We run sorting and packing lines inside our customers' factories, and we build the cells for them ourselves. Hand sorting of small flat pieces into trays is now the slowest job on those lines. I'd like our own high-speed delta robot, complete in its frame with a table under it, about 60 a year. It has to reach anywhere in a circle 1,000 mm across, lift a piece 150 mm clear of the table and turn it to any heading. With pieces of about 10 g it should do 120 picks a minute, over a 300 mm hop and back, and repeat to 0.1 mm. The same machine must carry 3 kg, slower if need be, on our standard tool flange, ISO 9409-1-25-4-M4.

The places are tight: 1.7 x 1.7 m of floor, 2.5 m under the ceiling, and no more than 800 kg. Our benches are around 800 mm high, so keep the table between 700 and 900. It's indoors and dry, two shifts a day, with 400 V three-phase and 6 bar air at hand. The line is fenced already, and our electrical people build the control cabinet that stands next to it. If the power fails, the arms must stay where they are. With the drives off, one person must be able to free them and push them by hand. One technician with hand tools should manage to change a motor or a worn joint on site.

Our own machine-building shop will make it. There's no money for moulds or dies, and there are two fitters to put everything together. Parts and labour should stay under €20,000 without the cabinet.

**Design reasoning**

The hop sets the pace. At 120 picks a minute, there and back takes 0.5 s. I allow 0.2 s for each 300 mm leg and keep the rest for gripping. With a smooth 3-4-5 motion law the peak acceleration is 5.77 × 0.3 / 0.2² = 43 m/s², about 4.4 g, and the peak speed 1.875 × 0.3 / 0.2 = 2.8 m/s. I therefore design for 5 g with 3 kg, and let the controller go to 15 g with a light suction tool.

**Getting a turn out of the arms**

Three arms can carry a plate, but the piece must also turn. A telescopic shaft from the head would do it. Between the top centre and the bottom rim of my working cylinder its length would change from 763 to √(500² + 1,013²) = 1,130 mm. That is a spline and two universal joints working 367 mm in and out, two shifts a day. A motor on the plate would add its mass and a moving cable where both hurt most.

I use four equal arms instead. Two neighbouring pairs of rods hold one side of the plate, the other two hold the second side. When the arms move these sides against each other, two racks turn a pinion on the tool spindle. The fourth motor then helps to accelerate the load, and there is one kind of drive to make and stock. The price is play in the tool's angle, to which I return below.

The drive axes stand 200 mm from the centre, the lines of the lower balls 75 mm. An arm is 375 mm from shoulder to ball line and a rod 950 mm. The plate's middle works in a cylinder 1,000 across and 250 high, whose top is 763 below the axes. The farthest lower joint is 1,190 mm from its shoulder, or 1,206 with the tool fully turned. Arm and rod reach 1,325. Rods of 800 would give only 1,175 and miss the far rim.

**Room for the drives**

A 2 kW servo motor gives 6.36 N m at 3,000 rpm. Through a 20 to 1 reducer at 94% that is 120 N m and 900 degrees a second, so the elbow can do 5.9 m/s. The reducer allows 250 N m at peak. Plate and tool weigh about 1.5 kg and half of the rods 0.7. With 3 kg at 5 g, one arm pulling squarely needs 5.2 × 49 × 0.375 = 96 N m. Rotor and arm, about 0.2 kg m² together, add 26. Leaning rods and the weight raise this at the rim. Whether the gap to 250 covers that has to be worked out; if not, 3 kg must go slower.

A motor lying along the drive axis behind the reducer's gears would end 385 mm from the head's centre. A right-angle reducer with the motor upright keeps the covers within 305, and the motor can be lifted out through the roof. I buy the reducers with 1 arcmin of backlash, because that is already 0.11 mm at the elbow. At rest the weight of arms and plate holds this play to one side.

Four aluminium walls, 30 thick, stand as a pinwheel between a top plate of 40 and a bottom plate of 20. Each carries one reducer. At this volume all of them are milled from plate. The cost aim rules out moulded covers, so I wrap 1.5 mm sheet round each drive, with perforated panels for air. Polyurethane buffers catch an arm beyond both ends of its range.

**Light limbs that come apart by hand**

The arm tube is carbon, 60 x 2.5. Peak torque means 667 N at the elbow, or 838 with the sideways pull of leaning rods, which puts 40 MPa into its root, so stiffness sets the size. The rods are carbon too, 16 x 2. The eight tubes weigh 0.9 kg; in aluminium they would weigh 1.6. Even at a modulus of 70 GPa a rod buckles at 1.7 kN, against an estimated 600 N. All these tubes are bought and bonded over milled or turned aluminium ends with a 0.1 mm gap.

Each rod ends in an open cup with an acetal liner on a hardened 12 mm ball. A spring near each end of a pair pulls the cups inward with 15 + 2.4 × 12.5 = 45 N. The liner reaches 1.5 mm past the ball's middle, so that a force along the rod doesn't wedge it off. A technician unhooks the springs, pulls the rods off and punches a worn liner out through an 8 mm hole.

**A plate that slides under load**

Half a turn either way takes π × 12 = 37.7 mm of slide on a pinion of 24 teeth, module 1; the stops stand at 39.5. I estimate up to 1.1 kN on one bush when the rods tip the sides. Plain bushes at a friction of 0.15 would drag with 165 N each, so I use preloaded ball bushes, two in each of four bores, rated at 2.55 kN static. They are bonded last, on their clamped guides, which takes up small errors between the bores.

The spindle runs in two ball bearings 59.5 mm apart. Three kilograms at 5 g, 165 mm under the plate's middle, put 147 × 193 / 59.5 = 477 N on the lower one. It ends in the flange that the brief asks for. The light tool is a stem with a 15 mm cup of 6 N. Side pieces and centre piece are milled from 7075, racks and pinion are toothed from 42CrMo4.

**The frame**

The elbows sweep to just under 590 mm from the centre. Posts with 1,230 clear between them let them pass and make the frame 1,430 wide, or 1,530 over its feet. Posts, top beams and rails are 100 mm box section with 5 mm walls, sawn and welded. Ten-millimetre walls would add some 350 kg and break the mass limit. I put the steel into knee braces instead. They shorten the free post above the table rail from 1,330 to about 680 mm, which makes that length about seven times as stiff in bending.

Welding bends things, so the head's seat is milled after the roof plate is on its beams. Two dowels and four M16 bolts hold the head there. The table top is 10 mm aluminium at a height of 785.

**Cables, assembly and service**

The motors don't move, so neither do their cables. Twelve cables and tubes go through one conduit and down inside a post. Only the 4 mm vacuum hose follows an arm. An ejector in the head makes its vacuum from the 6 bar supply.

The fitters build each wall with its reducer and arm on the bench, then the head. They hoist it under the roof by two eye bolts, fit the covers and the plate, and snap on the rods. A 6 mm pin through the hub into the wall holds each arm level while its encoder is set. To change a motor, the technician pins the arm the same way, because its brake goes with the motor, takes off one cover, unplugs the motor, loosens the shaft collar, removes four screws and lifts out 6.7 kg.

**Against the brief**

- Reach of 1,000 mm: met, with 1,206 needed of 1,325.
- Lift of 150 mm: met. The cup rises 197 above the table.
- Any heading: met, 180 degrees each way.
- 120 picks a minute: motor speed and torque suffice on paper, with 2.8 × 950 / 694 = 3.8 of 5.9 m/s at the elbow where the rods lean most, and 2.2 × 43 × 0.375 + 0.2 × 43 / 0.375 = 58 of 120 N m squarely; to be tested at the rim, with the lift and the gripping time. How fast the ejector empties the hose must be worked out first.
- 10 g pieces: met for the lift, to be tested sideways. With a safety of three the cup holds 6 / (16 × 9.81) / 3 = 13 g when it lifts at 15 g.
- 3 kg on the ISO flange: to be tested. Spindle and bearings bear it at 5 g, with 65 MPa and 477 N of 2.55 kN static; the tilt on the reducers is still open. The small cup can't lift it, so a kit for a gripper that air opens and a spring closes has to come with the robot; it isn't in the model yet. Its 3/2-way valve takes the ejector's place, on the same screws, air tube and lead, and the 4 mm hose then brings the gripper 6 bar. There is no line for an electric gripper.
- Repeating to 0.1 mm: not shown. The 0.11 mm of play at an elbow is too much unless the weight takes it up after each hop. That has to be worked out, then tested; otherwise the reducers need less play.
- Floor and height: met, 1,530 square and 2,270 to the motor caps. A motor lifted over the roof beams reaches 2,470, which is tight.
- Mass: met by estimate, 690 kg.
- Table height: met, 785.
- 400 V and 6 bar: met.
- Holding at power failure: each motor has a spring brake; to be tested with 3 kg. Its torque must still be specified, above the 1.05 N m worked out below.
- Freeing by hand: one button frees all four arms while the cabinet's key switch gives it 24 V. Whether one person can press it and support them is to be tested. As they could drop on that person, the key switch must first close each motor's windings over three 3.3 ohm resistors in the cabinet and only then feed the button, so that the arms sink slowly and one person can still push them, if with more effort. With 3 kg on the flange and the plate at the rim, nearly all 5.2 kg hang on the nearest arm: 5.2 × 9.81 × 0.375 = 19 N m. With about 2 for its own weight that is 21, or 1.05 at its motor, which gives 6.36 / 6 = 1.06 N m per ampere. With 1 ohm more for the winding, the motor turns at 1.05 × 3 × 4.3 / 1.06² = 12 rad/s, and the elbow sinks at 12 / 20 × 0.375 = 0.23 m/s. Pushing an elbow at 0.1 m/s takes about 25 N against the resistors. The model's circuit lacks this so far, and I won't release the robot until this is in the circuit and tried with 3 kg on the flange.
- Service on site: liners and motors come out with hand tools; the time is to be tested.
- Two shifts: life of liners and hose to be tested, that of the ball bushes, rated at 1.47 kN dynamic, to be calculated from the real loads.
- €20,000, and 60 a year with two fitters: not costed. Quotes and assembly hours are needed before release. Four equal drives, welded box section, sheet covers and no moulds serve it.

Some weak spots stay open. Reducer play can turn the tool by an estimated 0.7 degrees each way, and the racks add 0.2. At rest only the first part is held to one side. I have to ask the buyer what error of angle the trays allow; if it's less than those 0.2, the pinion must be split and sprung. The sockets pass the guide clamps by only about 1.8 mm, so the controller must keep the plate inside its cylinder, even in jog. It can't when the arms are pushed by hand, so a stop must be added. And with rods leaning 34 degrees at the cylinder's bottom rim, they run 527 mm sideways for 694 along the elbow's path. Peak force then puts 667 × 527 / 694 × 0.375 = 190 N m of tilt on a reducer's flange, which I must confirm with its supplier.

design.py (build123d, millimetres) builds the pieces and their assembly, and ends with product, the parts list, where each made piece names the folder of its shop programs. Its other words: bodies: what moves as one, the first standing still; joins: how the copies of a body hold; joints: a tree, each at 0 in the pose drawn; stops: copies that meet at the end of a range; loops: pins that close a linkage; couples: gears, screws, belts and cables; cables: drawn only; order: each copy with the way it comes from, and how far; show: about six seconds of the product at work; stands: false if it is held, hung or bolted down; mounted: what a wall, door or bench holds; yearly: how many are made in a year; spec: the ratings, loads, sizes and flows of such a product; drives: what moves each axis; tools: tool points with their payload. Part 1 of 4:

FILE: design.py
"""Four-arm high-speed parallel robot in its cell: frame, drive head, four limbs, travelling plate, tool and table."""
import math

from build123d import *


# ---------------------------------------------------------------- linkage
AXIS_Z = 1910  # height of the drive axes
BASE_R, ARM, ROD, PAIR, PLATE_R = 200, 375, 950, 100, 75
ARM_RANGE = (-33, 83)  # degrees under the horizontal, shoulder to ball line; the workspace with the tool's turns takes -30 to 82.5
WORK_D, WORK_H, WORK_TOP = 1000, 250, AXIS_Z - 763  # the working cylinder, to which the controller holds the plate's middle, in jog too
ARM_STOP = -35  # where a rising arm meets its buffer; the tube would reach the roof at -43
POSE = (-255, 45, 968)  # middle of the travelling plate
SLIDE_ANGLE = -45  # the side pieces slide on a diagonal between the arms
RATIO = 20
MOTOR_TORQUE, MOTOR_RPM, GEAR_EFFICIENCY, GEAR_PEAK = 6.36, 3000, 0.94, 250  # N m; the amplifiers hold the peak to what the reducer bears

# ---------------------------------------------------------------- frame
FRAME_W, FRAME_H = 1430, 2180
POST, POST_WALL, POST_CORNER = 100, 5, 10
BRACE, BRACE_WALL, BRACE_CORNER = 70, 4, 8
BRACE_ANGLE, BRACE_GAP = 31, 450  # from the upright; clear width between two braces at the beam
SPAN = FRAME_W - 2 * POST
POST_AT = (FRAME_W - POST) / 2
RAIL_TOP, LOW_RAIL_TOP = 750, 200
BEARER_X = (-380, 0, 380)
ROOF_BEAM_Y, ROOF_TIE_X = 315, 315
ROOF_TIE_L = 2 * ROOF_BEAM_Y - BRACE
VENT_HOLE, VENT_AT = 6, 150  # lets the air out of a closed tube while it is welded
FOOT, FOOT_T, FOOT_CORNER, ANCHOR_HOLE, ANCHOR_AT = 200, 12, 15, 18, 75  # for M16 floor anchors
BRACE_RUN = (SPAN - BRACE_GAP) / 2 - BRACE / 2 / math.cos(math.radians(BRACE_ANGLE))
BRACE_L = BRACE_RUN / math.sin(math.radians(BRACE_ANGLE))
POST_L = FRAME_H - POST / 2 - FOOT_T
CONDUIT, DUCT_HOLE, DUCT_IN_Z, DUCT_OUT_Z = 42.5, 50, 2035, 320  # conduit NW 36; the cables hang straight down inside the post and leave it low down
FITTING, FITTING_T, FITTING_HOLES, FITTING_D, FITTING_L, FITTING_SOCKET, FITTING_BORE = 66, 5, 50, 54, 40, 25, 38  # flanged conduit fitting with four M5
FOOT_EARTH, EARTH_WASHER_T = (ANCHOR_AT, 0), 0.7  # M6 earth screw of the frame
ROOF_T, ROOF_L, ROOF_W = 20, 770, 490
ROOF_Z = FRAME_H - BRACE - ROOF_T
SEAT_DEPTH, SEAT_W, SEAT_CLAMPS = 2, 500, (536, 536)  # the head's seat, milled flat after welding, and four holes that hold the plate meanwhile
SEAT_Z = ROOF_Z + SEAT_DEPTH
HEAD_DOWEL, HEAD_DOWEL_L, HEAD_DOWEL_IN, HEAD_DOWEL_X = 10, 30, 18, 250  # two, in a hole and a slot of the seat: a head that is taken down goes back to its place
EYE, EYE_Y, EYE_THREAD, EYE_WINDOW = 10, 180, 20, 60  # two M10 eye bolts on the head; the hoist's slings come down through the roof
PIN_PLAY, PIN_SLOT = 0.05, 4  # of a locating dowel in its hole, and along its slot
ROOF_WINDOW, ROOF_WINDOW_IN = (124, 164), 20  # passes a motor with its plugs
ROOF_LID_D, ROOF_LID_T, ROOF_LID_PCD, ROOF_LID_THREAD = 250, 8, 228, 10  # closes the head's cable way
ENTRY_AT, ENTRY, ENTRY_CUT, ENTRY_HOLES, ENTRY_GRIP = (66, 5), (58, 147, 17), (46, 112), (32, 130), 14  # split cable entry, size 24B, on the wide cut-out: its grommets hold each lead 5 or more off the cut edge
ENTRY_PITCH, TWIN_PITCH = 21, 9  # of its grommets, and of the two leads in a twin one
POWER_CABLE, SIGNAL_CABLE, BRAKE_LEAD = 9, 7, 5

# ---------------------------------------------------------------- table
TABLE_W, TABLE_D, TABLE_T, TABLE_Y, TABLE_CORNER = 1220, 1240, 10, 30, 3
BATTEN, BATTEN_WALL, BATTEN_CORNER, BATTEN_L, BATTEN_PITCH = 25, 3, 6, 1180, 480  # the top lies on three battens across the bearers
TABLE_PIN, TABLE_PIN_L, TABLE_PIN_DEPTH = 8, 30, 6  # two dowels locate it from below, in a hole and a slot
TABLE_PINS = [(BEARER_X[0], -BATTEN_PITCH), (BEARER_X[-1], BATTEN_PITCH)]
TABLE_Z = RAIL_TOP + BATTEN + TABLE_T
TRAY_L, TRAY_W, TRAY_T, TRAY_CORNER = 300, 220, 12, 5
NEST_PITCH, NEST_DEPTH, NEST_CORNER = (95, 100), 7, 6
NESTS = [(-1, -1, 0, 30), (0, -1, 6, 26), (1, -1, 3, 36), (-1, 1, 4, 34), (0, 1, 3, 36), (1, 1, 0, 30)]  # column, row, corners, radius
MAT_RIM, MAT_T = 14, 0.5
TRAYS = [(-215, 50, 90), (60, -255, 0)]  # x, y, turn

# ---------------------------------------------------------------- base; a limb's sizes are those of the front one: axis along x, arm toward -y
TOP_L, TOP_W, TOP_T, TOP_CORNER, TOP_HOLE = 700, 480, 40, 12, 200
TOP_Z = SEAT_Z - TOP_T
ARM_NOTCH_X, ARM_NOTCH_W = 285, 90  # a side arm swings up into it
MOTOR_BAYS = [(134, 246), (-256, -104)]  # from x to x, in the front edge and turned about in the rear one
MOUNT_BOLTS = [(sx * 328, sy * 205) for sx in (-1, 1) for sy in (-1, 1)]  # M16
CORE, PANEL_T, PANEL_FROM = 135, 12, -113  # half width of the closed middle
BOTTOM_Z, BOTTOM_T, BLADE_TO, BOTTOM_HOLE = 1822, 20, 104, 170
WALL_X, WALL_T, WALL_OUT = 48, 30, 270  # the four walls stand as a pinwheel, one beside each arm
WALL_Z = BOTTOM_Z + BOTTOM_T
WALL_H = TOP_Z - WALL_Z
WALL_MID = WALL_X + WALL_T / 2
WALL_WINDOW, WALL_WINDOW_UP = (90, 34), 88
WALL_TOP_SCREWS, WALL_DOWELS, WALL_LOW_SCREWS = (-228, -188, -148), (-208, -168), (-258, -146)  # y; M8, and a round dowel and a diamond pin of 8
WALL_DOWEL, WALL_DOWEL_IN = 8, 12
PANEL_SCREWS, PANEL_LOW_SCREW = (-90, 55), 5  # x; M6 above, M5 below, where the counterbore lies close to the bottom plate's edge
HOSE_HOLE, HOSE_HOLE_AT, HOSE_RECESS, HOSE_WALL = 8, (-55, 1885), 18, 1.5  # the hose's grommet in front; in the side panels it lets the ejector's air out
HEAD_EARTH = (-20, 104)  # M6 earth screw on the bottom plate
BUFFER_D, BUFFER_H, BUFFER_UP = 25, 40, 74  # one catches a falling arm at 88 degrees; one, so far over the axis, meets the horn of a rising arm's hub
ZERO_PIN, ZERO_R, ZERO_DEPTH = 6, 52, 10  # mastering: a pin through the hub into the wall holds the arm at 0 degrees while its encoder is set
LID_D, LID_T, LID_PCD = 204, 3, 188
BOARD_L, BOARD_W, BOARD_T, BOARD_Y, BOARD_LIFT, BOARD_HOLES = 100, 60, 1.6, 25, 10, (90, 50)
BRAKE_PLUGS, FEED_PLUG, BUTTON_PLUG = [(18, -18), (2, -18), (-30, -18), (-14, -18)], (22, 19), (41, 0)  # on the board
EJECTOR, EJECTOR_AT, EJECTOR_HOLES = (90, 18, 50), (-10, -40), 70
BUTTON_AT, BUTTON_D = (56, -36), 16
INLET_AT, INLET_CUT, INLET_HOLES, INLET_FLANGE = (-70, 1935), (35, 86), (32, 103), (44, 114, 5)  # heavy-duty connector size 16B

# ---------------------------------------------------------------- covers
COVER_T, COVER_CORNER, COVER_OUT, COVER_IN = 1.5, 20, 305, 115
COVER_FROM = WALL_X - COVER_T
COVER_RETURN, COVER_END = 250, CORE + 1  # where the strip begins and ends
COVER_H = ROOF_Z - 1 - BOTTOM_Z
COVER_LOW = TOP_Z - 1 - BOTTOM_Z  # where the top plate passes over it
COVER_SCREW_Y, COVER_SCREW_Z = -260, (1995, 2030)  # M5
FLOOR_SCREWS = [(92, -250), (92, -170)]  # M5
WINDOW, WINDOW_CORNER = (134, 144), 8
VENT, VENT_T, VENT_STUDS = (146, 168), 1, (120, 156)  # panel and clinch studs behind the window
MESH_HOLE, MESH_PITCH, MESH_COUNT = 5, 10, (12, 13)
VENT_Z, FLOOR_VENT_AT = 1917, (195, -212)
COVER_MID = ((COVER_FROM + COVER_OUT) / 2, -(COVER_IN + COVER_OUT) / 2)

# ---------------------------------------------------------------- drives: reducers under the covers, with upright motors that rise through the roof
FLANGE_X = 33  # the reducer's output face: ISO 9409-1-50-7-M6
FLANGE_D, FLANGE_PCD, FLANGE_PILOT, FLANGE_DOWEL = 63, 50, 31.5, 6
GEAR_SPIGOT, GEAR_FLANGE, GEAR_FLANGE_T, GEAR_PCD, GEAR_BODY = 90, 118, 10, 109, 94
GEAR_SEAT_X = WALL_MID
MOTOR_X, MOTOR_UP = 190, 115  # the motor's axis, and its flange over the drive axis
MOTOR, MOTOR_SPIGOT, MOTOR_PCD, MOTOR_SHAFT, MOTOR_FLANGE_T = 100, 95, 115, 19, 10
MOTOR_CASE_L, MOTOR_L, ENCODER_D, ENCODER_H = 140, 205, 66, 40
POWER_PLUG_Z, POWER_PLUG_OUT, SIGNAL_PLUG_Z, SIGNAL_PLUG_OUT = 172, 84, 227, 62

# ---------------------------------------------------------------- arms
ARM_TUBE, ARM_WALL, BOND_GAP = 60, 2.5, 0.1
BALL_DROP = 25  # the elbow balls hang under the tube's axis
ARM_REACH, ARM_TILT = math.sqrt(ARM ** 2 - BALL_DROP ** 2), math.degrees(math.asin(BALL_DROP / ARM))
ARM_TUBE_L, ARM_SPIGOT_L, ARM_SPIGOT_BORE = 287, 32, 47
ARM_SPIGOT = ARM_TUBE - 2 * ARM_WALL - 2 * BOND_GAP
COLLAR, ELBOW_T, ELBOW_CHIN, ELBOW_CORNER, ELBOW_POCKET, ELBOW_FLOOR = 64, 24, 35, 5, 34, 4
HUB_NECK = ARM_REACH - ELBOW_T / 2 - ARM_TUBE_L
HUB_D, HUB_FLANGE, HUB_FLANGE_FROM, HUB_SHOULDER, HUB_BLEND = 88, 120, 8, 61, 12
HUB_POCKET, HUB_FLOOR, HUB_PILOT_L, HUB_BORE_L = 68, 13, 4, 45  # pocket for the screws, pilot and hollow
HUB_DOWEL_IN, HUB_DOWEL_OUT = 9, 7  # a diamond pin, pressed into the hub, clocks it on the reducer's flange
HUB_CAP_T, HUB_CAP_PLUG, HUB_CAP_PCD, HUB_CAP_THREAD = 3, 4, 77, 6.5  # three M3
HORN_T, HORN_FOOT, HORN_CORNER = 16, 44, 3  # on the flange, for the upper buffer

# ---------------------------------------------------------------- ball joints and rods
BALL, BALL_OUT, BALL_NECK, STUD_HEX, STUD_HEX_H, STUD_THREAD, STUD_L = 12, 18, 6.5, 13, 4, 8, 16
STUD_PILOT, STUD_PILOT_L, STUD_PILOT_DEPTH = 9, 3, 4  # a ground pilot in a bored seat centres each ball
STUD_RELIEF, STUD_CONE = (6.2, 2), (10, 6)  # diameter and width; diameter at the hexagon and height where the neck begins
ROD_TUBE, ROD_WALL = 16, 2
SOCKET_HEAD, SOCKET_NECK, SOCKET_BLEND, SOCKET_TAPER, SOCKET_L, SOCKET_SPIGOT_L = 23, 11, 4, (32, 39), 60, 25  # the neck stays slim until it is past the guide clamps
SOCKET_SPIGOT = ROD_TUBE - 2 * ROD_WALL - 2 * BOND_GAP
CUP_FLOOR, CUP_FLAT_TO, LINER_D, LINER_HOLE, BALL_PLAY, EJECT_HOLE = -7.5, 12, 15, 4, 0.05, 8  # cup and liner; the liner's press takes up the play
LINER_LIP, LINER_LIP_D, LINER_LIP_FROM = 1.5, 14.7, -0.5  # reaches past the ball's middle, so that the rod's force doesn't wedge the cup off; the socket's rim backs it
TIE_AT, TIE_PIN, TIE_BUSH = 45, 4, 8  # the bush is as long as it is thick
FORK_T, FORK_GAP, FORK_CHEEK, FORK_THROAT, FORK_BACK, FORK_CORNER = 8, 16.4, 2.7, 14, 18.5, 3.5
FORK_W = FORK_GAP + 2 * FORK_CHEEK
FORK_GROOVE, FORK_WAIST = 3, 3  # a groove on each side of the bridge takes the spring's hook
SPRING_D, SPRING_WIRE, SPRING_FREE, SPRING_RATE = 12, 1.6, 60, 2.4  # 25 coils, N/mm on 15 N of initial tension; under the sleeve
HOOK_AT = FORK_THROAT + math.sqrt((SPRING_D / 2 - SPRING_WIRE) ** 2 - (FORK_WAIST / 2) ** 2)
SPRING_L = PAIR - 2 * HOOK_AT + SPRING_D - 2 * SPRING_WIRE
SLEEVE_D, SLEEVE_BORE, SLEEVE_L = 18, SPRING_D - 0.3, 54  # the bore grips the coils

# ---------------------------------------------------------------- travelling plate; x along the slides, the side piece on -y
# The tool turns 4.8 degrees for each mm of slide, so it magnifies the arms' play: 1 arcmin in each of the four reducers is 0.7 degrees each way at the tool.
# At rest, when a piece is taken or set down, the weight of arms and plate holds that play to one side.
MODULE, TEETH, BACKLASH = 1, 24, 0.04  # off the pinion and off each rack: another 0.2 degrees each way at the tool
PINION_R = MODULE * TEETH / 2
STROKE, STOP_D, STOP_T = 39.5, 19, 1.5  # of each side piece to its polyurethane stop washers; the controller uses 37.7, half a turn of the tool
GUIDE_D, GUIDE_BORE, GUIDE_GROOVE, GUIDE_Y, GUIDE_Z = 8, 3, (1.6, 0.5), 24, 18  # hollow ball spline shafts; ball and depth of their grooves
BUSH_D, BUSH_L, BUSH_LIP, BUSH_LIP_D, BUSH_WALL = 16, 25, 1, 12, 2  # two preloaded ball bushes on each guide: the rods tip them with up to 1.1 kN
BUSH_BOND, BUSH_FEED = 0.05, 1.5  # the bond on each side takes up the errors of the bores and the guides' seats; a hole over each bush feeds it
BUSH_SEAT = BUSH_D + 2 * BUSH_BOND
CENTRE_L, CENTRE_H, CENTRE_LIMB = 2 * (BUSH_L + BUSH_LIP), 2 * (GUIDE_Z + BUSH_WALL) + BUSH_D, BUSH_D + 2 * BUSH_WALL
CENTRE_MID_L, CENTRE_MID_W, CENTRE_WAIST, CENTRE_CORNER = 38, 26, 20, 3  # between the side pieces
PEDESTAL_X, PEDESTAL_L, PEDESTAL_W = CENTRE_L / 2 + STROKE + STOP_T, 7, 24
GUIDE_L = 2 * (PEDESTAL_X + PEDESTAL_L)
# The clamp screws are tightened to 1 N m, 1.7 kN each: 240 MPa in the clamp, which yields at 503; 3.3 kN would make it 470. Their low heads pass under the rods' sockets.
CLAMP_GAP, CLAMP_TOP, CLAMP_SCREWS = 0.5, 7, 18
SIDE_T, WEB_T, BAR_W, BOSS_W, BOSS_BEVEL, BOSS_VENT, SIDE_CORNER = 14, 9, 20, 16, 3, 3, 3.5
BOSS_L, SPOT_FACE = PAIR - 2 * BALL_OUT, 19  # room for the socket wrench of a ball stud
LEG, LEG_FLARE, WAIST_R, SIDE_WINDOW = (-20, -8), 9, 18, (-63, -43)  # along the arms' directions
RACK_GAPS, RACK_T, RACK_BACK, RACK_HOLES_Y, RACK_SCREWS, RACK_DOWELS, LEDGE_L = 31, 8, 25, 19.5, 32, 16, 108
RACK_L = RACK_GAPS * math.pi * MODULE
RACK_Z = SIDE_T / 2 - RACK_T
CAVITY = 28  # round the pinion
# 3 kg at the tool point, at the drives' peak of 10 g, is 1.0 kN on the lower bearing (2.55 kN static), 0.7 kN on the upper (1.46 kN) and 130 MPa in the spindle.
LOW_D, LOW_BORE, LOW_W, LOW_RACE, LOW_Z = 30, 17, 7, 21.2, -35  # 6903, with the outside of its inner ring
HIGH_D, HIGH_BORE, HIGH_W, HIGH_RACE, HIGH_Z = 24, 12, 6, 15.8, 25  # 6901
SEAT_PRESS, LOW_BOSS = 0.01, 36  # both seats are M7
CAP_D, CAP_T, CAP_SPIGOT_L, CAP_PCD, CAP_HOLE = 42, 4, 5, 35, 21
PINION_FACE, PINION_HUB, PINION_BLEND = 10, 18, 0.8
SPACER_D, SPACER_H, SHIM_T = 15.5, 3, 0.5  # the shim is picked at assembly, to leave the two bearings without end play
KEY, KEY_L, KEY_DEPTH, KEY_Z = 3, 10, 1.8, 6  # DIN 6885
SPINDLE_TOP, SPINDLE_STEP, SPINDLE_BLEND, SPINDLE_SHOULDER, SPINDLE_PITCH = 50, -4, 0.8, 20, 1
SPINDLE_BORE, SPINDLE_HOLLOW, SPINDLE_HOLLOW_TO = 6, 10, -12
TOOL_Z, TOOL_D, TOOL_T, TOOL_PCD, TOOL_PILOT, TOOL_PILOT_L, TOOL_DOWEL = -44, 31.5, 7, 25, 16, 4, 4  # the tool flange: ISO 9409-1-25-4-M4
HOLDER_D, HOLDER_STEP, HOLDER_NOSE, HOLDER_END, HOLDER_WEB_HOLE, HOLDER_SCALLOP, HOLDER_DOWEL_IN = 36, -51, 22, -62, 9, 8, 5
STEM_D, STEM_STEP, STEM_SLIM, STEM_END, STEM_BORE, STEM_PORT_Z, STEM_FLAT = 12, -92, 10, -154, 3, -128, 4.4  # air way and port
STEM_TOP, STEM_SCREW_Z, STEM_NOTCH, STEM_NOTCH_L = -46, -55, 5, 6  # the stem plugs into the holder, where an M5 set screw stands in its notch
CUP_D, CUP_H = 15, 11
TOOL_L = CUP_H - STEM_END
HOSE = 4

# ---------------------------------------------------------------- fasteners and fits
LEAD = 0.5  # lead-in chamfer
PITCH = {3: 0.5, 4: 0.7, 5: 0.8, 6: 1, 8: 1.25, 10: 1.5, 16: 2}
TAP_DRILL = {3: 2.5, 4: 3.3, 5: 4.2, 6: 5, 8: 6.8, 10: 8.5, 16: 14}
CLEAR = {3: 3.4, 4: 4.5, 5: 5.5, 6: 6.6, 8: 9, 16: 17.5}
COUNTERBORE = {5: 10, 6: 11, 8: 15}
HEAD = {3: (5.5, 2.5), 4: (7, 3), 5: (8.5, 4), 6: (10, 5), 8: (13, 6), 16: (24, 14)}  # ISO 4762: diameter, key
STUD_HOLE, STANDOFF_HOLE, M6_THREAD = 3, 4.2, 12.5
DIAMOND_PLAY, DIAMOND_LAND = 0.02, 0.2  # a diamond pin's head is so much under size, and its lands this share of it wide: its hole may lie 0.05 nearer or further
DIAMOND_PRESS = 0.02  # its shank is p6, in a reamed H7 hole
COVER_SCREW, COVER_SCREW_L, COVER_SCREW_NECK = 5, 12, (4.4, 1.6)  # of the covers and the service lid; the plain neck keeps the washer captive
LOCK_WASHER_D, LOCK_WASHER_BORE, LOCK_WASHER_T = 9, 4.6, 1  # serrated and conical, drawn pressed flat: it gives the short grip its spring

UP, DOWN = (Align.CENTER, Align.CENTER, Align.MIN), (Align.CENTER, Align.CENTER, Align.MAX)
FLIP, TO_X, TO_Y = Rot(180, 0, 0), Rot(0, 90, 0), Rot(-90, 0, 0)  # z turned to -z, +x, +y
QUARTERS = [Rot(0, 0, 90 * k) for k in range(4)]  # front, right, rear, left


# ================================================================ features that several pieces share
def half_section(points):
    """The (radius, z) outline of a turned piece."""
    with BuildSketch(Plane.XZ) as section:
        with BuildLine():
            Polyline(*points, close=True)
        make_face()
    return section.sketch


def facing(at, way):
    """A hole's mouth at a point of a face that looks this way."""
    return Plane(at, z_dir=way).location


def bore(d, depth):
    Cylinder(d / 2, depth, align=DOWN, mode=Mode.SUBTRACT)


def lead_in(d, size=LEAD):
    Cone(d / 2, d / 2 + size, size, align=DOWN, mode=Mode.SUBTRACT)


def tapped(d, depth):
    """A blind thread, drilled three pitches deeper."""
    bore(d, depth)
    bore(TAP_DRILL[d], depth + 3 * PITCH[d])


def counterbored(d, sunk, through):
    bore(COUNTERBORE[d], sunk)
    bore(CLEAR[d], through)


def countersunk(d, through):
    """For an ISO 10642 head."""
    bore(CLEAR[d], through)
    lead_in(CLEAR[d], (2.24 * d - CLEAR[d]) / 2)


def near(shapes, *points):
    """Of these corners, the nearest to each point."""
    return [min(shapes, key=lambda v: math.dist((v.X, v.Y), p)) for p in points]


def turned(point, quarters):
    x, y = point
    return [(x, y), (-y, x), (-x, -y), (y, -x)][quarters % 4]


def all_round(points):
    return [turned(p, k) for k in range(4) for p in points]


def circle_of(pcd, count, start=0.0):
    return [(pcd / 2 * math.cos(a), pcd / 2 * math.sin(a)) for a in (math.radians(start + 360 * k / count) for k in range(count))]


def corners(size, about=(0, 0)):
    return [(about[0] + sx * size[0] / 2, about[1] + sy * size[1] / 2) for sx in (-1, 1) for sy in (-1, 1)]


def ring(outside, inside, high, z=0.0):
    with BuildPart() as piece:
        revolve(half_section([(inside / 2, z), (outside / 2, z), (outside / 2, z + high), (inside / 2, z + high)]), Axis.Z)
    return piece.part


# ================================================================ frame
POST_TUBE, BRACE_TUBE = (POST, POST_WALL, POST_CORNER), (BRACE, BRACE_WALL, BRACE_CORNER)
DUCT_HOLES = [((DUCT_IN_Z - FOOT_T, 0, -POST / 2), (0, 0, -1), DUCT_HOLE), ((DUCT_OUT_Z - FOOT_T, POST / 2, 0), (0, 1, 0), DUCT_HOLE)]
FITTING_SCREWS = corners((FITTING_HOLES, FITTING_HOLES))
FITTING_THREADS = [(tuple((facing(at, out) * Pos(x, y)).position), out, 5) for at, out, d in DUCT_HOLES for x, y in FITTING_SCREWS]  # M5


def box_tube(section, length, mitres=(0, 0), holes=None):
    """A sawn length of box section along x; a mitre moves its end along x by the tangent times y."""
    size, wall, corner = section
    with BuildPart() as tube:
        with BuildSketch(Plane.YZ.offset(-2 * size)):
            RectangleRounded(size, size, corner)
            RectangleRounded(size - 2 * wall, size - 2 * wall, corner - wall, mode=Mode.SUBTRACT)
        extrude(amount=length + 4 * size)
        for x, mitre, keep in zip((0, length), mitres, (Keep.TOP, Keep.BOTTOM)):
            split(bisect_by=Plane((x, 0, 0), z_dir=(1, -math.tan(math.radians(mitre)), 0)), keep=keep)
        for at, way, d in holes:
            with Locations(facing(at, way)):
                bore(d, wall + 1)
    return tube.part


def vent_hole(size, way):
    return ((VENT_AT, 0, way * size / 2), (0, 0, way), VENT_HOLE)


# section, length, mitres, holes
POST_CUT = (POST_TUBE, POST_L, (0, 45), [((2 * VENT_AT, -POST / 2, 0), (0, -1, 0), VENT_HOLE)])
CABLE_POST_CUT = (POST_TUBE, POST_L, (0, 45), DUCT_HOLES + FITTING_THREADS)
HEADER_CUT = (POST_TUBE, FRAME_W - POST, (-45, 45), [((VENT_AT, POST / 2, 0), (0, 1, 0), VENT_HOLE)])
BEAM_CUT = (POST_TUBE, SPAN, (0, 0), [vent_hole(POST, -1)])
BRACE_MITRES = (BRACE_ANGLE, BRACE_ANGLE - 90)
BRACE_CUT = (BRACE_TUBE, BRACE_L, BRACE_MITRES, [((VENT_AT, BRACE / 2, 0), (0, 1, 0), VENT_HOLE)])
ROOF_BEAM_CUT = (BRACE_TUBE, SPAN, (0, 0), [vent_hole(BRACE, 1)])
ROOF_TIE_CUT = (BRACE_TUBE, ROOF_TIE_L, (0, 0), [vent_hole(BRACE, 1)])


def make_post():
    return box_tube(*POST_CUT)


def make_cable_post():
    return box_tube(*CABLE_POST_CUT)


def make_header():
    return box_tube(*HEADER_CUT)


def make_beam():
    return box_tube(*BEAM_CUT)


def make_brace():
    return box_tube(*BRACE_CUT)


def make_roof_beam():
    return box_tube(*ROOF_BEAM_CUT)


def make_roof_tie():
    return box_tube(*ROOF_TIE_CUT)


def make_foot_plate():
    with BuildPart() as foot:
        with BuildSketch():
            RectangleRounded(FOOT, FOOT, FOOT_CORNER)
            with GridLocations(2 * ANCHOR_AT, 2 * ANCHOR_AT, 2, 2):
                Circle(ANCHOR_HOLE / 2, mode=Mode.SUBTRACT)
            with Locations(FOOT_EARTH):
                Circle(6 / 2, mode=Mode.SUBTRACT)  # M6
        extrude(amount=FOOT_T)
    return foot.part


ROOF_LID_HOLES, ENTRY_SCREWS = circle_of(ROOF_LID_PCD, 4), corners(ENTRY_HOLES, ENTRY_AT)
HEAD_DOWELS, EYES = [(s * HEAD_DOWEL_X, 0) for s in (-1, 1)], [(0, s * EYE_Y) for s in (-1, 1)]


def hole_and_slot(d, places):
    """For two dowels: the first fixes the place, the second only the turn."""
    (x0, y0), (x1, y1) = places
    with BuildSketch() as pair:
        with Locations(places[0]):
            Circle((d + PIN_PLAY) / 2)
        with Locations(places[1]):
            SlotOverall(d + PIN_SLOT, d + PIN_PLAY, rotation=math.degrees(math.atan2(y1 - y0, x1 - x0)))
    return pair.sketch


def make_roof_plate():
    """The head hangs under it. Its four lobes lie over the covers; the motors and their warm air rise through the windows."""
    with BuildPart() as roof:
        with BuildSketch() as outline:
            Rectangle(ROOF_L, ROOF_W)
            with PolarLocations(0, 4), Locations(COVER_MID):
                Rectangle(COVER_OUT - COVER_FROM, COVER_OUT - COVER_IN)
            with PolarLocations(ARM_NOTCH_X, 2):
                Rectangle(ROOF_L, ARM_NOTCH_W, align=(Align.MIN, Align.CENTER), mode=Mode.SUBTRACT)
            fillet([v for v in outline.vertices() if abs(abs(v.Y) - ROOF_W / 2) > 1 or abs(v.X) > ROOF_L / 2 - 1], COVER_CORNER)
            Circle(TOP_HOLE / 2, mode=Mode.SUBTRACT)
            with PolarLocations(0, 4), Locations((MOTOR_X, ROOF_WINDOW_IN - BASE_R)):
                RectangleRounded(*ROOF_WINDOW, TOP_CORNER, mode=Mode.SUBTRACT)
            with Locations(*MOUNT_BOLTS):
                Circle(16 / 2, mode=Mode.SUBTRACT)  # M16
            with Locations(*EYES):
                Circle(EYE_WINDOW / 2, mode=Mode.SUBTRACT)
            with Locations(*corners(SEAT_CLAMPS)):
                Circle(CLEAR[6] / 2, mode=Mode.SUBTRACT)
        extrude(amount=ROOF_T)
        Box(ROOF_L, SEAT_W, SEAT_DEPTH, align=UP, mode=Mode.SUBTRACT)
        extrude(hole_and_slot(HEAD_DOWEL, HEAD_DOWELS), amount=ROOF_T, mode=Mode.SUBTRACT)
        with Locations(*[(x, y, ROOF_T) for x, y in ROOF_LID_HOLES]):
            tapped(6, ROOF_LID_THREAD)
    return roof.part


def make_roof_lid():
    with BuildPart() as lid:
        with BuildSketch():
            Circle(ROOF_LID_D / 2)
            with Locations(*ROOF_LID_HOLES):
                Circle(CLEAR[6] / 2, mode=Mode.SUBTRACT)
            with Locations(ENTRY_AT):
                RectangleRounded(*ENTRY_CUT, TABLE_CORNER, mode=Mode.SUBTRACT)
            with Locations(*ENTRY_SCREWS):
                Circle(5 / 2, mode=Mode.SUBTRACT)  # M5
        extrude(amount=ROOF_LID_T)
    return lid.part


# ================================================================ table
BATTEN_TUBE, BATTEN_PIN_X = (BATTEN, BATTEN_WALL, BATTEN_CORNER), BATTEN_L / 2 + BEARER_X[0]


def make_table_batten():
    return box_tube(BATTEN_TUBE, BATTEN_L, holes=[((BATTEN_PIN_X, 0, s * BATTEN / 2), (0, 0, s), TABLE_PIN) for s in (-1, 1)])


def make_table_top():
    with BuildPart() as top:
        with BuildSketch():
            RectangleRounded(TABLE_W, TABLE_D, TABLE_CORNER)
        extrude(amount=TABLE_T)
        extrude(hole_and_slot(TABLE_PIN, TABLE_PINS), amount=TABLE_PIN_DEPTH, mode=Mode.SUBTRACT)
    return top.part


def make_tray():
    """Six nests of different shapes, into which the robot sorts and turns its pieces."""
    with BuildPart() as tray:
        with BuildSketch():
            RectangleRounded(TRAY_L, TRAY_W, TRAY_CORNER)
        extrude(amount=TRAY_T)
        with BuildSketch(Plane.XY.offset(TRAY_T)) as nests:
            for column, row, sides, radius in NESTS:
                with Locations((column * NEST_PITCH[0], row * NEST_PITCH[1] / 2)):
                    if sides:
                        RegularPolygon(radius, sides, rotation=45 if sides == 4 else 90)
                        fillet(nests.vertices(Select.LAST), NEST_CORNER)
                    else:
                        Circle(radius)
        extrude(amount=-NEST_DEPTH, mode=Mode.SUBTRACT)
    return tray.part


def make_tray_mat():
    with BuildPart() as mat:
        with BuildSketch():
            RectangleRounded(TRAY_L + 2 * MAT_RIM, TRAY_W + 2 * MAT_RIM, TABLE_CORNER)
        extrude(amount=MAT_T)
    return mat.part


# ================================================================ base
PANEL_Y = PANEL_T / 2 - CORE
PANEL_TO = WALL_X + WALL_T
TOP_WALL_HOLES = all_round([(WALL_MID, y) for y in WALL_TOP_SCREWS])
TOP_DOWEL_HOLES = all_round([(WALL_MID, y) for y in WALL_DOWELS])
LOW_WALL_HOLES = all_round([(WALL_MID, y) for y in WALL_LOW_SCREWS])
PANEL_HOLES = all_round([(x, PANEL_Y) for x in PANEL_SCREWS])
LID_HOLES = circle_of(LID_PCD, 4, 45)
TOP_SUNK, WALL_LOW_SUNK, PANEL_LOW_SUNK, DOWEL_DEPTH = 15, 9, 7, 13
GEAR_HOLES = circle_of(GEAR_PCD, 8, 22.5)
GEAR_SCREW_SUNK = 5


def make_top_plate():
    """Carries the four drive walls; the lugs at its corners are bolted under the roof plate."""
    with BuildPart() as top:
        with BuildSketch() as outline:
            Rectangle(TOP_L, TOP_W)
            with PolarLocations(ARM_NOTCH_X, 2):
                Rectangle(TOP_L, ARM_NOTCH_W, align=(Align.MIN, Align.CENTER), mode=Mode.SUBTRACT)
            for x0, x1 in MOTOR_BAYS:
                with PolarLocations(0, 2), Locations((x0, -CORE)):
                    Rectangle(x1 - x0, TOP_W, align=(Align.MIN, Align.MAX), mode=Mode.SUBTRACT)
            fillet(outline.vertices(), TOP_CORNER)
            Circle(TOP_HOLE / 2, mode=Mode.SUBTRACT)
        extrude(amount=TOP_T)
        with Locations((0, 0, TOP_T)):
            with Locations(*MOUNT_BOLTS):
                bore(CLEAR[16], TOP_T)
            with Locations(*TOP_WALL_HOLES):
                counterbored(8, TOP_SUNK, TOP_T)
            with Locations(*PANEL_HOLES):
                counterbored(6, TOP_SUNK, TOP_T)
            with Locations(*TOP_DOWEL_HOLES):
                bore(WALL_DOWEL, TOP_T)
            with Locations(*HEAD_DOWELS):
                bore(HEAD_DOWEL, HEAD_DOWEL_IN + 1)
            with Locations(*EYES):
                tapped(EYE, EYE_THREAD)
    return top.part


def make_bottom_plate():
    """Ties the walls together; one blade runs out under each."""
    with BuildPart() as bottom:
        with BuildSketch() as outline:
            Rectangle(2 * CORE, 2 * CORE)
            with PolarLocations(0, 4), Locations((WALL_X, -WALL_OUT)):
                Rectangle(BLADE_TO - WALL_X, WALL_OUT - CORE, align=Align.MIN)
            fillet(near(outline.vertices(), *all_round([(WALL_X, -CORE), (BLADE_TO, -CORE), (BLADE_TO, -WALL_OUT), (CORE, -CORE)])), TOP_CORNER)
            Circle(BOTTOM_HOLE / 2, mode=Mode.SUBTRACT)
        extrude(amount=BOTTOM_T)
        with Locations(*[facing((x, y, 0), (0, 0, -1)) for x, y in LOW_WALL_HOLES]):
            counterbored(8, WALL_LOW_SUNK, BOTTOM_T)
        with Locations(*[facing((x, y, 0), (0, 0, -1)) for x, y in PANEL_HOLES]):
            counterbored(PANEL_LOW_SCREW, PANEL_LOW_SUNK, BOTTOM_T)
        with Locations(*[facing((x, y, 0), (0, 0, -1)) for x, y in LID_HOLES + all_round(FLOOR_SCREWS)]):
            tapped(5, 12)
        with Locations(*[quarter * facing((0, -CORE, BOTTOM_T / 2), (0, -1, 0)) for quarter in QUARTERS]):
            tapped(6, 20)  # for the buffers
        with Locations((*HEAD_EARTH, BOTTOM_T)):
            tapped(6, M6_THREAD)
    return bottom.part


WALL_TOP, WALL_LOW = TOP_Z - AXIS_Z, WALL_Z - AXIS_Z
WALL_NEAR, WALL_FAR = BASE_R - CORE, BASE_R - WALL_OUT
WALL_COVER_HOLES = [(COVER_SCREW_Y + BASE_R, z - AXIS_Z) for z in COVER_SCREW_Z]


def make_drive_wall():
    """Seat of a reducer. Origin on the drive axis in the face toward the arm; x toward the middle of the head, y up."""
    with BuildPart() as wall:
        with BuildSketch():
            with Locations((WALL_FAR, WALL_LOW)):
                Rectangle(WALL_NEAR - WALL_FAR, WALL_H, align=Align.MIN)
            Circle(GEAR_SPIGOT / 2, mode=Mode.SUBTRACT)
            with Locations((0, WALL_WINDOW_UP)):
                RectangleRounded(*WALL_WINDOW, TOP_CORNER, mode=Mode.SUBTRACT)
        extrude(amount=WALL_T)
        with Locations((0, 0, WALL_T)):
            bore(GEAR_FLANGE + 1, PANEL_TO - GEAR_SEAT_X)
        with Locations((0, 0, GEAR_SEAT_X - WALL_X)):
            lead_in(GEAR_SPIGOT)
        with Locations(*[facing((x, y, 0), (0, 0, -1)) for x, y in GEAR_HOLES]):
            counterbored(5, GEAR_SCREW_SUNK, WALL_T)
        with Locations(*[facing((x, y, 0), (0, 0, -1)) for x, y in WALL_COVER_HOLES]):
            tapped(5, 11)
        with Locations(facing((0, -ZERO_R, 0), (0, 0, -1))):
            bore(ZERO_PIN, ZERO_DEPTH)
            lead_in(ZERO_PIN)
        with Locations(*[facing((y + BASE_R, WALL_TOP, WALL_T / 2), (0, 1, 0)) for y in WALL_TOP_SCREWS]):
            tapped(8, 18)
        with Locations(*[facing((y + BASE_R, WALL_LOW, WALL_T / 2), (0, -1, 0)) for y in WALL_LOW_SCREWS]):
            tapped(8, 17)
        with Locations(*[facing((y + BASE_R, WALL_TOP, WALL_T / 2), (0, 1, 0)) for y in WALL_DOWELS]):
            bore(WALL_DOWEL, DOWEL_DEPTH)
    return wall.part


HOSE_HOLE_XY = (HOSE_HOLE_AT[0], HOSE_HOLE_AT[1] - WALL_Z)
INLET_XY = (INLET_AT[0], INLET_AT[1] - WALL_Z)
BUFFER_XY = ((HUB_FLANGE_FROM + FLANGE_X) / 2, AXIS_Z + BUFFER_UP - WALL_Z)
PANEL_THREADS = [(0, -1, PANEL_LOW_SCREW, 14), (WALL_H, 1, 6, 17)]  # y of the edge, the way it looks, thread, depth


def core_panel(inlet):
    """Closes the middle of the head behind an arm, and carries its upper buffer. y up, the outer face at z = PANEL_T."""
    with BuildPart() as panel:
        with BuildSketch():
            with Locations((PANEL_FROM, 0)):
                Rectangle(PANEL_TO - PANEL_FROM, WALL_H, align=Align.MIN)
            with Locations(BUFFER_XY):
                Circle(6 / 2, mode=Mode.SUBTRACT)  # M6
            if inlet:
                with Locations(INLET_XY):
                    RectangleRounded(*INLET_CUT, NEST_CORNER, mode=Mode.SUBTRACT)
                with Locations(*corners(INLET_HOLES, INLET_XY)):
                    Circle(4 / 2, mode=Mode.SUBTRACT)  # M4
        extrude(amount=PANEL_T)
        if not inlet:
            with Locations(facing((*HOSE_HOLE_XY, 0), (0, 0, -1))):
                bore(HOSE_RECESS, PANEL_T - HOSE_WALL)
                bore(HOSE_HOLE, PANEL_T)
        for y, way, d, depth in PANEL_THREADS:
            with Locations(*[facing((x, y, PANEL_T / 2), (0, way, 0)) for x in PANEL_SCREWS]):
                tapped(d, depth)
    return panel.part


def make_core_panel():
    return core_panel(False)


def make_inlet_panel():
    return core_panel(True)


STANDOFFS = corners(BOARD_HOLES, (0, BOARD_Y))
EJECTOR_SCREWS = [(EJECTOR_AT[0] + s * EJECTOR_HOLES / 2, EJECTOR_AT[1]) for s in (-1, 1)]


def make_service_lid():
    """Comes down with the brake board, the ejector and the brake release button on it."""
    with BuildPart() as lid:
        with BuildSketch():
            Circle(LID_D / 2)
            for places, d in ((LID_HOLES, CLEAR[5]), (STANDOFFS, STANDOFF_HOLE), (EJECTOR_SCREWS, CLEAR[4]), ([BUTTON_AT], BUTTON_D + 0.2)):
                with Locations(*places):
                    Circle(d / 2, mode=Mode.SUBTRACT)
        extrude(amount=LID_T)
    return lid.part


def make_brake_board():
    with BuildPart() as board:
        with BuildSketch():
            Rectangle(BOARD_L, BOARD_W)
            with Locations(*corners(BOARD_HOLES)):
                Circle(3.2 / 2, mode=Mode.SUBTRACT)
        extrude(amount=BOARD_T)
    return board.part


# ================================================================ covers
VENT_UP = VENT_Z - BOTTOM_Z
COVER_NOTCH = TOP_W / 2 + 1
VENT_PLACES = [  # on the inside of the wide face, the narrow face and the floor; z looks inward
    Plane((COVER_MID[0], COVER_T - COVER_OUT, VENT_UP), x_dir=(-1, 0, 0), z_dir=(0, 1, 0)).location,
    Plane((COVER_OUT - COVER_T, COVER_MID[1], VENT_UP), x_dir=(0, -1, 0), z_dir=(-1, 0, 0)).location,
    Pos(*FLOOR_VENT_AT, 0) * Rot(0, 0, 90)]


def vent_opening():
    with BuildSketch() as opening:
        RectangleRounded(*WINDOW, WINDOW_CORNER)
        with Locations(*corners(VENT_STUDS)):
            Circle(STUD_HOLE / 2)
    return opening.sketch


def cover_wrap(lug_in_wide_face):
    """One strip round a reducer and its motor, cut down where the top plate passes out."""
    with BuildPart() as wrap:
        with BuildSketch():
            with Locations(COVER_MID):
                RectangleRounded(COVER_OUT - COVER_FROM, COVER_OUT - COVER_IN, COVER_CORNER)
                RectangleRounded(COVER_OUT - COVER_FROM - 2 * COVER_T, COVER_OUT - COVER_IN - 2 * COVER_T, COVER_CORNER - COVER_T, mode=Mode.SUBTRACT)
            with Locations((0, -COVER_RETURN)):
                Rectangle(COVER_END, COVER_RETURN, align=Align.MIN, mode=Mode.SUBTRACT)
        extrude(amount=COVER_H)
        with BuildSketch(Plane.XY.offset(COVER_LOW)):
            if lug_in_wide_face:
                with Locations((0, -COVER_IN - COVER_CORNER)):
                    Rectangle(COVER_NOTCH, COVER_OUT, align=(Align.MIN, Align.MAX))
            else:
                Rectangle(COVER_OUT + 1, COVER_NOTCH, align=(Align.MIN, Align.MAX))
        extrude(amount=TOP_T, mode=Mode.SUBTRACT)
        for place in VENT_PLACES[:2]:
            extrude(place * vent_opening(), amount=2 * COVER_T, both=True, mode=Mode.SUBTRACT)
        with Locations(*[facing((COVER_FROM, COVER_SCREW_Y, z - BOTTOM_Z), (-1, 0, 0)) for z in COVER_SCREW_Z]):
            bore(CLEAR[6], COVER_T)
    return wrap.part


def make_end_cover():
    return cover_wrap(False)


def make_side_cover():
    return cover_wrap(True)


def make_cover_floor():
    with BuildPart() as floor:
        with BuildSketch():
            with Locations(COVER_MID):
                RectangleRounded(COVER_OUT - COVER_FROM, COVER_OUT - COVER_IN, COVER_CORNER)
            add(VENT_PLACES[2] * vent_opening(), mode=Mode.SUBTRACT)
            with Locations(*FLOOR_SCREWS):
                Circle(CLEAR[6] / 2, mode=Mode.SUBTRACT)
        extrude(amount=COVER_T)
    return floor.part


def make_vent_panel():
    with BuildPart() as panel:
        with BuildSketch():
            RectangleRounded(*VENT, TRAY_CORNER)
            with GridLocations(MESH_PITCH, MESH_PITCH, *MESH_COUNT):
                Circle(MESH_HOLE / 2, mode=Mode.SUBTRACT)
            with Locations(*corners(VENT_STUDS)):
                Circle(CLEAR[3] / 2 + 0.1, mode=Mode.SUBTRACT)
        extrude(amount=VENT_T)
    return panel.part


# ================================================================ right-angle reducer, bought; z along the drive axis from the arm's middle, the motor on -x
FLANGE_HOLES = circle_of(FLANGE_PCD, 8, 90)  # the first takes the dowel
MOTOR_HOLES = circle_of(MOTOR_PCD, 4, 45)
GEAR_BORE, GEAR_JOURNAL, GEAR_BEARING_W, GEAR_BEARINGS, GEAR_SEAL = 80, 55, 13, (56, 82), (45, 8)
GEAR_BOX_FROM, GEAR_ADAPTER, GEAR_BEVEL = 140, 80, (20, 32)
INPUT_D, INPUT_BEARING, INPUT_BEARING_AT, INPUT_BEARING_W = 30, 66, 45, 16
GEAR_INPUT = Pos(0, 0, MOTOR_X) * Rot(0, -90, 0)  # z up the motor's axis
COLLAR_D, COLLAR_FROM, COLLAR_H, COLLAR_SLIT, COLLAR_ACCESS = 48, MOTOR_UP - 24, 16, 1.5, 12
COLLAR_SCREW = Pos(16, -7, COLLAR_FROM + COLLAR_H / 2) * Rot(90, 0, 0)


def make_reducer_housing():
    r, end = GEAR_BODY / 2, MOTOR_X + GEAR_BODY / 2
    with BuildPart() as housing:
        revolve(half_section([(0, WALL_X - 4), (GEAR_SPIGOT / 2 - LEAD, WALL_X - 4), (GEAR_SPIGOT / 2 - 0.01, WALL_X - 4 + LEAD), (GEAR_SPIGOT / 2 - 0.01, GEAR_SEAT_X), (GEAR_FLANGE / 2, GEAR_SEAT_X),
                              (GEAR_FLANGE / 2, GEAR_SEAT_X + GEAR_FLANGE_T), (r - 1, GEAR_SEAT_X + GEAR_FLANGE_T), (r - 1, GEAR_BOX_FROM), (0, GEAR_BOX_FROM)]), Axis.Z)
        with BuildSketch(Plane.XZ):
            Polygon((r, GEAR_BOX_FROM), (r, MOTOR_X + 15), (15, end), (-GEAR_ADAPTER, end), (-GEAR_ADAPTER, GEAR_BOX_FROM), align=None)
        bevel_box = extrude(amount=r, both=True, mode=Mode.PRIVATE)
        add(bevel_box.chamfer(8, None, [e for e in bevel_box.edges() if abs(abs(e.center().Y) - r) < 0.01 and e.center().X > -GEAR_ADAPTER + 1 and e.center().Z > GEAR_BOX_FROM + 1]))
        with BuildSketch(Plane(GEAR_INPUT).offset(GEAR_ADAPTER)) as adapter:
            Rectangle(MOTOR + 2, MOTOR + 2)
            chamfer(adapter.vertices(), 4)
        extrude(amount=MOTOR_UP - GEAR_ADAPTER)
        Cylinder(GEAR_BORE / 2, MOTOR_X + 10, align=UP, mode=Mode.SUBTRACT)
        with Locations((0, 0, MOTOR_X + 10)):
            Cone(GEAR_BORE / 2, GEAR_BORE / 4, 22, align=UP, mode=Mode.SUBTRACT)
        with Locations(GEAR_INPUT * Pos(0, 0, MOTOR_UP)):
            bore(INPUT_BEARING, MOTOR_UP - 10)
            bore(MOTOR_SPIGOT + 0.03, 4)
            with Locations(*MOTOR_HOLES):
                bore(8, 20)
        with Locations(GEAR_INPUT * COLLAR_SCREW * Pos(0, 0, MOTOR)):
            bore(COLLAR_ACCESS, MOTOR)
        with Locations(*[(x, y, GEAR_SEAT_X + GEAR_FLANGE_T) for x, y in GEAR_HOLES]):
            bore(5, GEAR_FLANGE_T)
    return housing.part


def make_reducer_output():
    """Flange, planet carrier and bevel wheel as one."""
    small, large = GEAR_BEVEL
    carrier = GEAR_BEARINGS[1] + GEAR_BEARING_W
    with BuildPart() as output:
        revolve(half_section([(0, FLANGE_X + 6), (FLANGE_PILOT / 2, FLANGE_X + 6), (FLANGE_PILOT / 2, FLANGE_X), (FLANGE_D / 2, FLANGE_X), (FLANGE_D / 2, GEAR_BEARINGS[0]), (GEAR_JOURNAL / 2, GEAR_BEARINGS[0]),
                              (GEAR_JOURNAL / 2, carrier), (FLANGE_D / 2, carrier), (FLANGE_D / 2, carrier + 3), (GEAR_BORE / 2 - 1, carrier + 3), (GEAR_BORE / 2 - 1, GEAR_BOX_FROM - 8), (12, GEAR_BOX_FROM - 8),
                              (12, MOTOR_X - large - 9), (large, MOTOR_X - large - 9), (large, MOTOR_X - large - 1), (small, MOTOR_X - small - 1), (0, MOTOR_X - small - 1)]), Axis.Z)
        with Locations(*[facing((x, y, FLANGE_X), (0, 0, -1)) for x, y in FLANGE_HOLES[1:]]):
            bore(6, 15)
        with Locations(facing((*FLANGE_HOLES[0], FLANGE_X), (0, 0, -1))):
            bore(FLANGE_DOWEL, 8)
    return output.part

def make_reducer_input():
    """Bevel pinion with the slit collar for the motor's shaft; z up."""
    small, large = GEAR_BEVEL
    with BuildPart() as pinion:
        revolve(half_section([(0, small), (small - 1, small), (large - 1, large), (large - 1, large + 6), (INPUT_D / 2 + 4, large + 6), (INPUT_D / 2 + 4, INPUT_BEARING_AT), (INPUT_D / 2, INPUT_BEARING_AT),
                              (INPUT_D / 2, INPUT_BEARING_AT + INPUT_BEARING_W), (INPUT_D / 2 + 4, INPUT_BEARING_AT + INPUT_BEARING_W), (INPUT_D / 2 + 4, COLLAR_FROM), (COLLAR_D / 2, COLLAR_FROM),
                              (COLLAR_D / 2, COLLAR_FROM + COLLAR_H), (MOTOR_SHAFT / 2, COLLAR_FROM + COLLAR_H), (MOTOR_SHAFT / 2, MOTOR_UP - 47), (0, MOTOR_UP - 47)]), Axis.Z)
        with Locations((0, 0, COLLAR_FROM)):
            Box(COLLAR_D, COLLAR_SLIT, COLLAR_H, align=(Align.MIN, Align.CENTER, Align.MIN), mode=Mode.SUBTRACT)
            Box(COLLAR_D, COLLAR_D, COLLAR_SLIT, align=(Align.MIN, Align.CENTER, Align.MAX), mode=Mode.SUBTRACT)
        with Locations(COLLAR_SCREW):
            bore(6, COLLAR_D)
            bore(CLEAR[6], 7)
            Cylinder(COUNTERBORE[6] / 2, COLLAR_D, align=UP, mode=Mode.SUBTRACT)
    return pinion.part


def make_output_bearing():
    """Like the other bearings inside the reducers and motors, a plain ring"""
    return ring(GEAR_BORE, GEAR_JOURNAL, GEAR_BEARING_W)


def make_input_bearing():
    return ring(INPUT_BEARING, INPUT_D, INPUT_BEARING_W, INPUT_BEARING_AT)


def make_output_seal():
    """A rotary shaft seal; its lip faces the oil, and is drawn as far into the shaft as it is stretched."""
    r, rim, (z, width) = FLANGE_D / 2, GEAR_BORE / 2, GEAR_SEAL
    with BuildPart() as seal:
        revolve(half_section([(rim, z), (rim, z + width), (rim - 2.4, z + width), (rim - 2.4, z + 2.2), (r + 2.4, z + 2.2), (r + 2.8, z + width - 0.4), (r + 1.8, z + width - 0.4), (r - 0.9, z + width - 2.2),
                              (r + 1.6, z + 2.2), (r + 1.8, z)]), Axis.Z)
    return seal.part


# ================================================================ servo motor, bought; z up from its flange, the plugs on +y
STATOR_D, STATOR_BORE, STATOR_Z, MAGNETS_D = 86, 48, (24, 134), 47
FRONT_BEARING, REAR_BEARING = (47, 20, 14, 2), (40, 17, 12, 143)  # outside, bore, width, z
BRAKE_D, BRAKE_Z, BRAKE_DISC = 84, (160, 198), (68, 166, 4)
CODE_DISC, CODE_DISC_Z, ENCODER_BOARD_D, ENCODER_BOARD_Z = 40, 214, 56, 219


def motor_outline():
    """Square, with a groove at each corner for the flange screws."""
    with BuildSketch() as outline:
        Rectangle(MOTOR, MOTOR)
        with PolarLocations(0, 4), Locations((MOTOR / 2, MOTOR / 2)):
            RectangleRounded(34, 34, 7, mode=Mode.SUBTRACT)
    return outline.sketch


def make_motor_case():
    with BuildPart() as case:
        with BuildSketch() as flange:
            Rectangle(MOTOR, MOTOR)
            chamfer(flange.vertices(), 3)
            with Locations(*MOTOR_HOLES):
                Circle(CLEAR[8] / 2, mode=Mode.SUBTRACT)
        extrude(amount=MOTOR_FLANGE_T)
        extrude(Pos(0, 0, MOTOR_FLANGE_T) * motor_outline(), amount=MOTOR_CASE_L - MOTOR_FLANGE_T)
        Cylinder(MOTOR_SPIGOT / 2, 3, align=DOWN)
        with Locations((0, 0, MOTOR_CASE_L)):
            bore(STATOR_D, MOTOR_CASE_L - 20)
            bore(FRONT_BEARING[0], MOTOR_CASE_L - FRONT_BEARING[3])
            bore(FRONT_BEARING[1] + 4, MOTOR_CASE_L + 3)
    return case.part


def make_motor_stator():
    """Laminations between two potted winding heads."""
    low, high = STATOR_Z
    with BuildPart() as stator:
        revolve(half_section([(STATOR_BORE / 2 + 3, low), (STATOR_D / 2 - 3, low), (STATOR_D / 2 - 3, low + 12), (STATOR_D / 2, low + 12), (STATOR_D / 2, high - 12), (STATOR_D / 2 - 3, high - 12),
                              (STATOR_D / 2 - 3, high), (STATOR_BORE / 2 + 3, high), (STATOR_BORE / 2 + 3, high - 12), (STATOR_BORE / 2, high - 12), (STATOR_BORE / 2, low + 12), (STATOR_BORE / 2 + 3, low + 12)]), Axis.Z)
    return stator.part


def make_motor_rotor():
    """Shaft, magnets and the brake's friction disc."""
    front, rear = FRONT_BEARING[3] + FRONT_BEARING[2], REAR_BEARING[3]
    low, high = STATOR_Z[0] + 12, STATOR_Z[1] - 12
    disc, disc_z, disc_t = BRAKE_DISC
    with BuildPart() as rotor:
        revolve(half_section([(0, -45), (MOTOR_SHAFT / 2 - LEAD, -45), (MOTOR_SHAFT / 2, -45 + LEAD), (MOTOR_SHAFT / 2, -4), (FRONT_BEARING[1] / 2, -4), (FRONT_BEARING[1] / 2, front), (13, front), (13, low),
                              (MAGNETS_D / 2, low), (MAGNETS_D / 2, high), (11, high), (11, rear), (REAR_BEARING[1] / 2, rear), (REAR_BEARING[1] / 2, disc_z), (disc / 2, disc_z), (disc / 2, disc_z + disc_t),
                              (7, disc_z + disc_t), (7, MOTOR_L + 2), (4, MOTOR_L + 2), (4, CODE_DISC_Z + 2), (0, CODE_DISC_Z + 2)]), Axis.Z)
    return rotor.part


def make_front_bearing():
    return ring(*FRONT_BEARING)


def make_rear_bearing():
    return ring(*REAR_BEARING)


def make_brake_housing():
    with BuildPart() as housing:
        extrude(Pos(0, 0, MOTOR_CASE_L) * motor_outline(), amount=MOTOR_L - MOTOR_CASE_L)
        with Locations((0, MOTOR / 2, POWER_PLUG_Z)):
            Box(40, 18, 40, align=(Align.CENTER, Align.MIN, Align.CENTER))
            with Locations(TO_Y):
                Cylinder(14, POWER_PLUG_OUT - MOTOR / 2, align=UP)  # keyed M23 plug for power and brake
        with Locations((0, 0, BRAKE_Z[1])):
            bore(BRAKE_D, BRAKE_Z[1] - BRAKE_Z[0] + 2)
        with Locations((0, 0, BRAKE_Z[0])):
            bore(REAR_BEARING[0], BRAKE_Z[0] - MOTOR_CASE_L)
        with Locations((0, 0, MOTOR_L)):
            bore(18, MOTOR_L - BRAKE_Z[1])
    return housing.part


def make_motor_brake():
    """Spring-applied: coil body, armature and back plate round the friction disc."""
    low, high = BRAKE_Z
    disc, disc_z, disc_t = BRAKE_DISC
    with BuildPart() as brake:
        revolve(half_section([(14, low), (BRAKE_D / 2, low), (BRAKE_D / 2, high), (14, high), (14, disc_z + disc_t + 0.1), (disc / 2 + 2, disc_z + disc_t + 0.1), (disc / 2 + 2, disc_z - 0.1), (14, disc_z - 0.1)]), Axis.Z)
    return brake.part


def make_code_disc():
    return ring(CODE_DISC, 8, 1.5, CODE_DISC_Z)


def make_encoder_board():
    """The reading board on its plastic carrier."""
    with BuildPart() as board:
        revolve(half_section([(ENCODER_BOARD_D / 2 - 4, MOTOR_L), (ENCODER_BOARD_D / 2, MOTOR_L), (ENCODER_BOARD_D / 2, ENCODER_BOARD_Z + BOARD_T), (0, ENCODER_BOARD_Z + BOARD_T),
                              (0, ENCODER_BOARD_Z), (ENCODER_BOARD_D / 2 - 4, ENCODER_BOARD_Z)]), Axis.Z)
        with Locations((0, 0, ENCODER_BOARD_Z + BOARD_T)):
            Box(12, 12, 2, align=UP)
            with Locations((0, 18)):
                Box(16, 6, 5, align=UP)
    return board.part


def make_encoder_cap():
    with BuildPart() as cap:
        with Locations((0, 0, MOTOR_L)):
            Cylinder(ENCODER_D / 2, ENCODER_H, align=UP)
        fillet(cap.edges().sort_by(Axis.Z)[-1], 3)
        with Locations(Pos(0, 0, SIGNAL_PLUG_Z) * TO_Y):
            Cylinder(10, SIGNAL_PLUG_OUT, align=UP)  # keyed M17 plug
        with Locations((0, 0, MOTOR_L + ENCODER_H - 3)):
            bore(ENCODER_D - 6, ENCODER_H - 3)
    return cap.part


# ================================================================ arm
HUB_FLOOR_Z = FLANGE_X - HUB_FLOOR
HUB_PILOT = FLANGE_PILOT - 0.02
HUB_CAP_HOLES = circle_of(HUB_CAP_PCD, 3, 90)
ZERO_HOLE = circle_of(2 * ZERO_R, 1, ARM_TILT)[0]


def hub_outline(d):
    with BuildSketch() as outline:
        Circle(d / 2)
        Rectangle(2 * FLANGE_X, HUB_SHOULDER, align=(Align.CENTER, Align.MAX))
        waist = -math.sqrt((d / 2) ** 2 - FLANGE_X ** 2)
        fillet(near(outline.vertices(), (FLANGE_X, waist), (-FLANGE_X, waist)), HUB_BLEND)
    return outline.sketch


def at_stop(back, up):
    """In the hub's coordinates, a place behind and over the drive axis when the arm stands at its upper buffer."""
    return tuple(Vector(-up, back).rotate(Axis.Z, ARM_TILT - ARM_STOP))[:2]
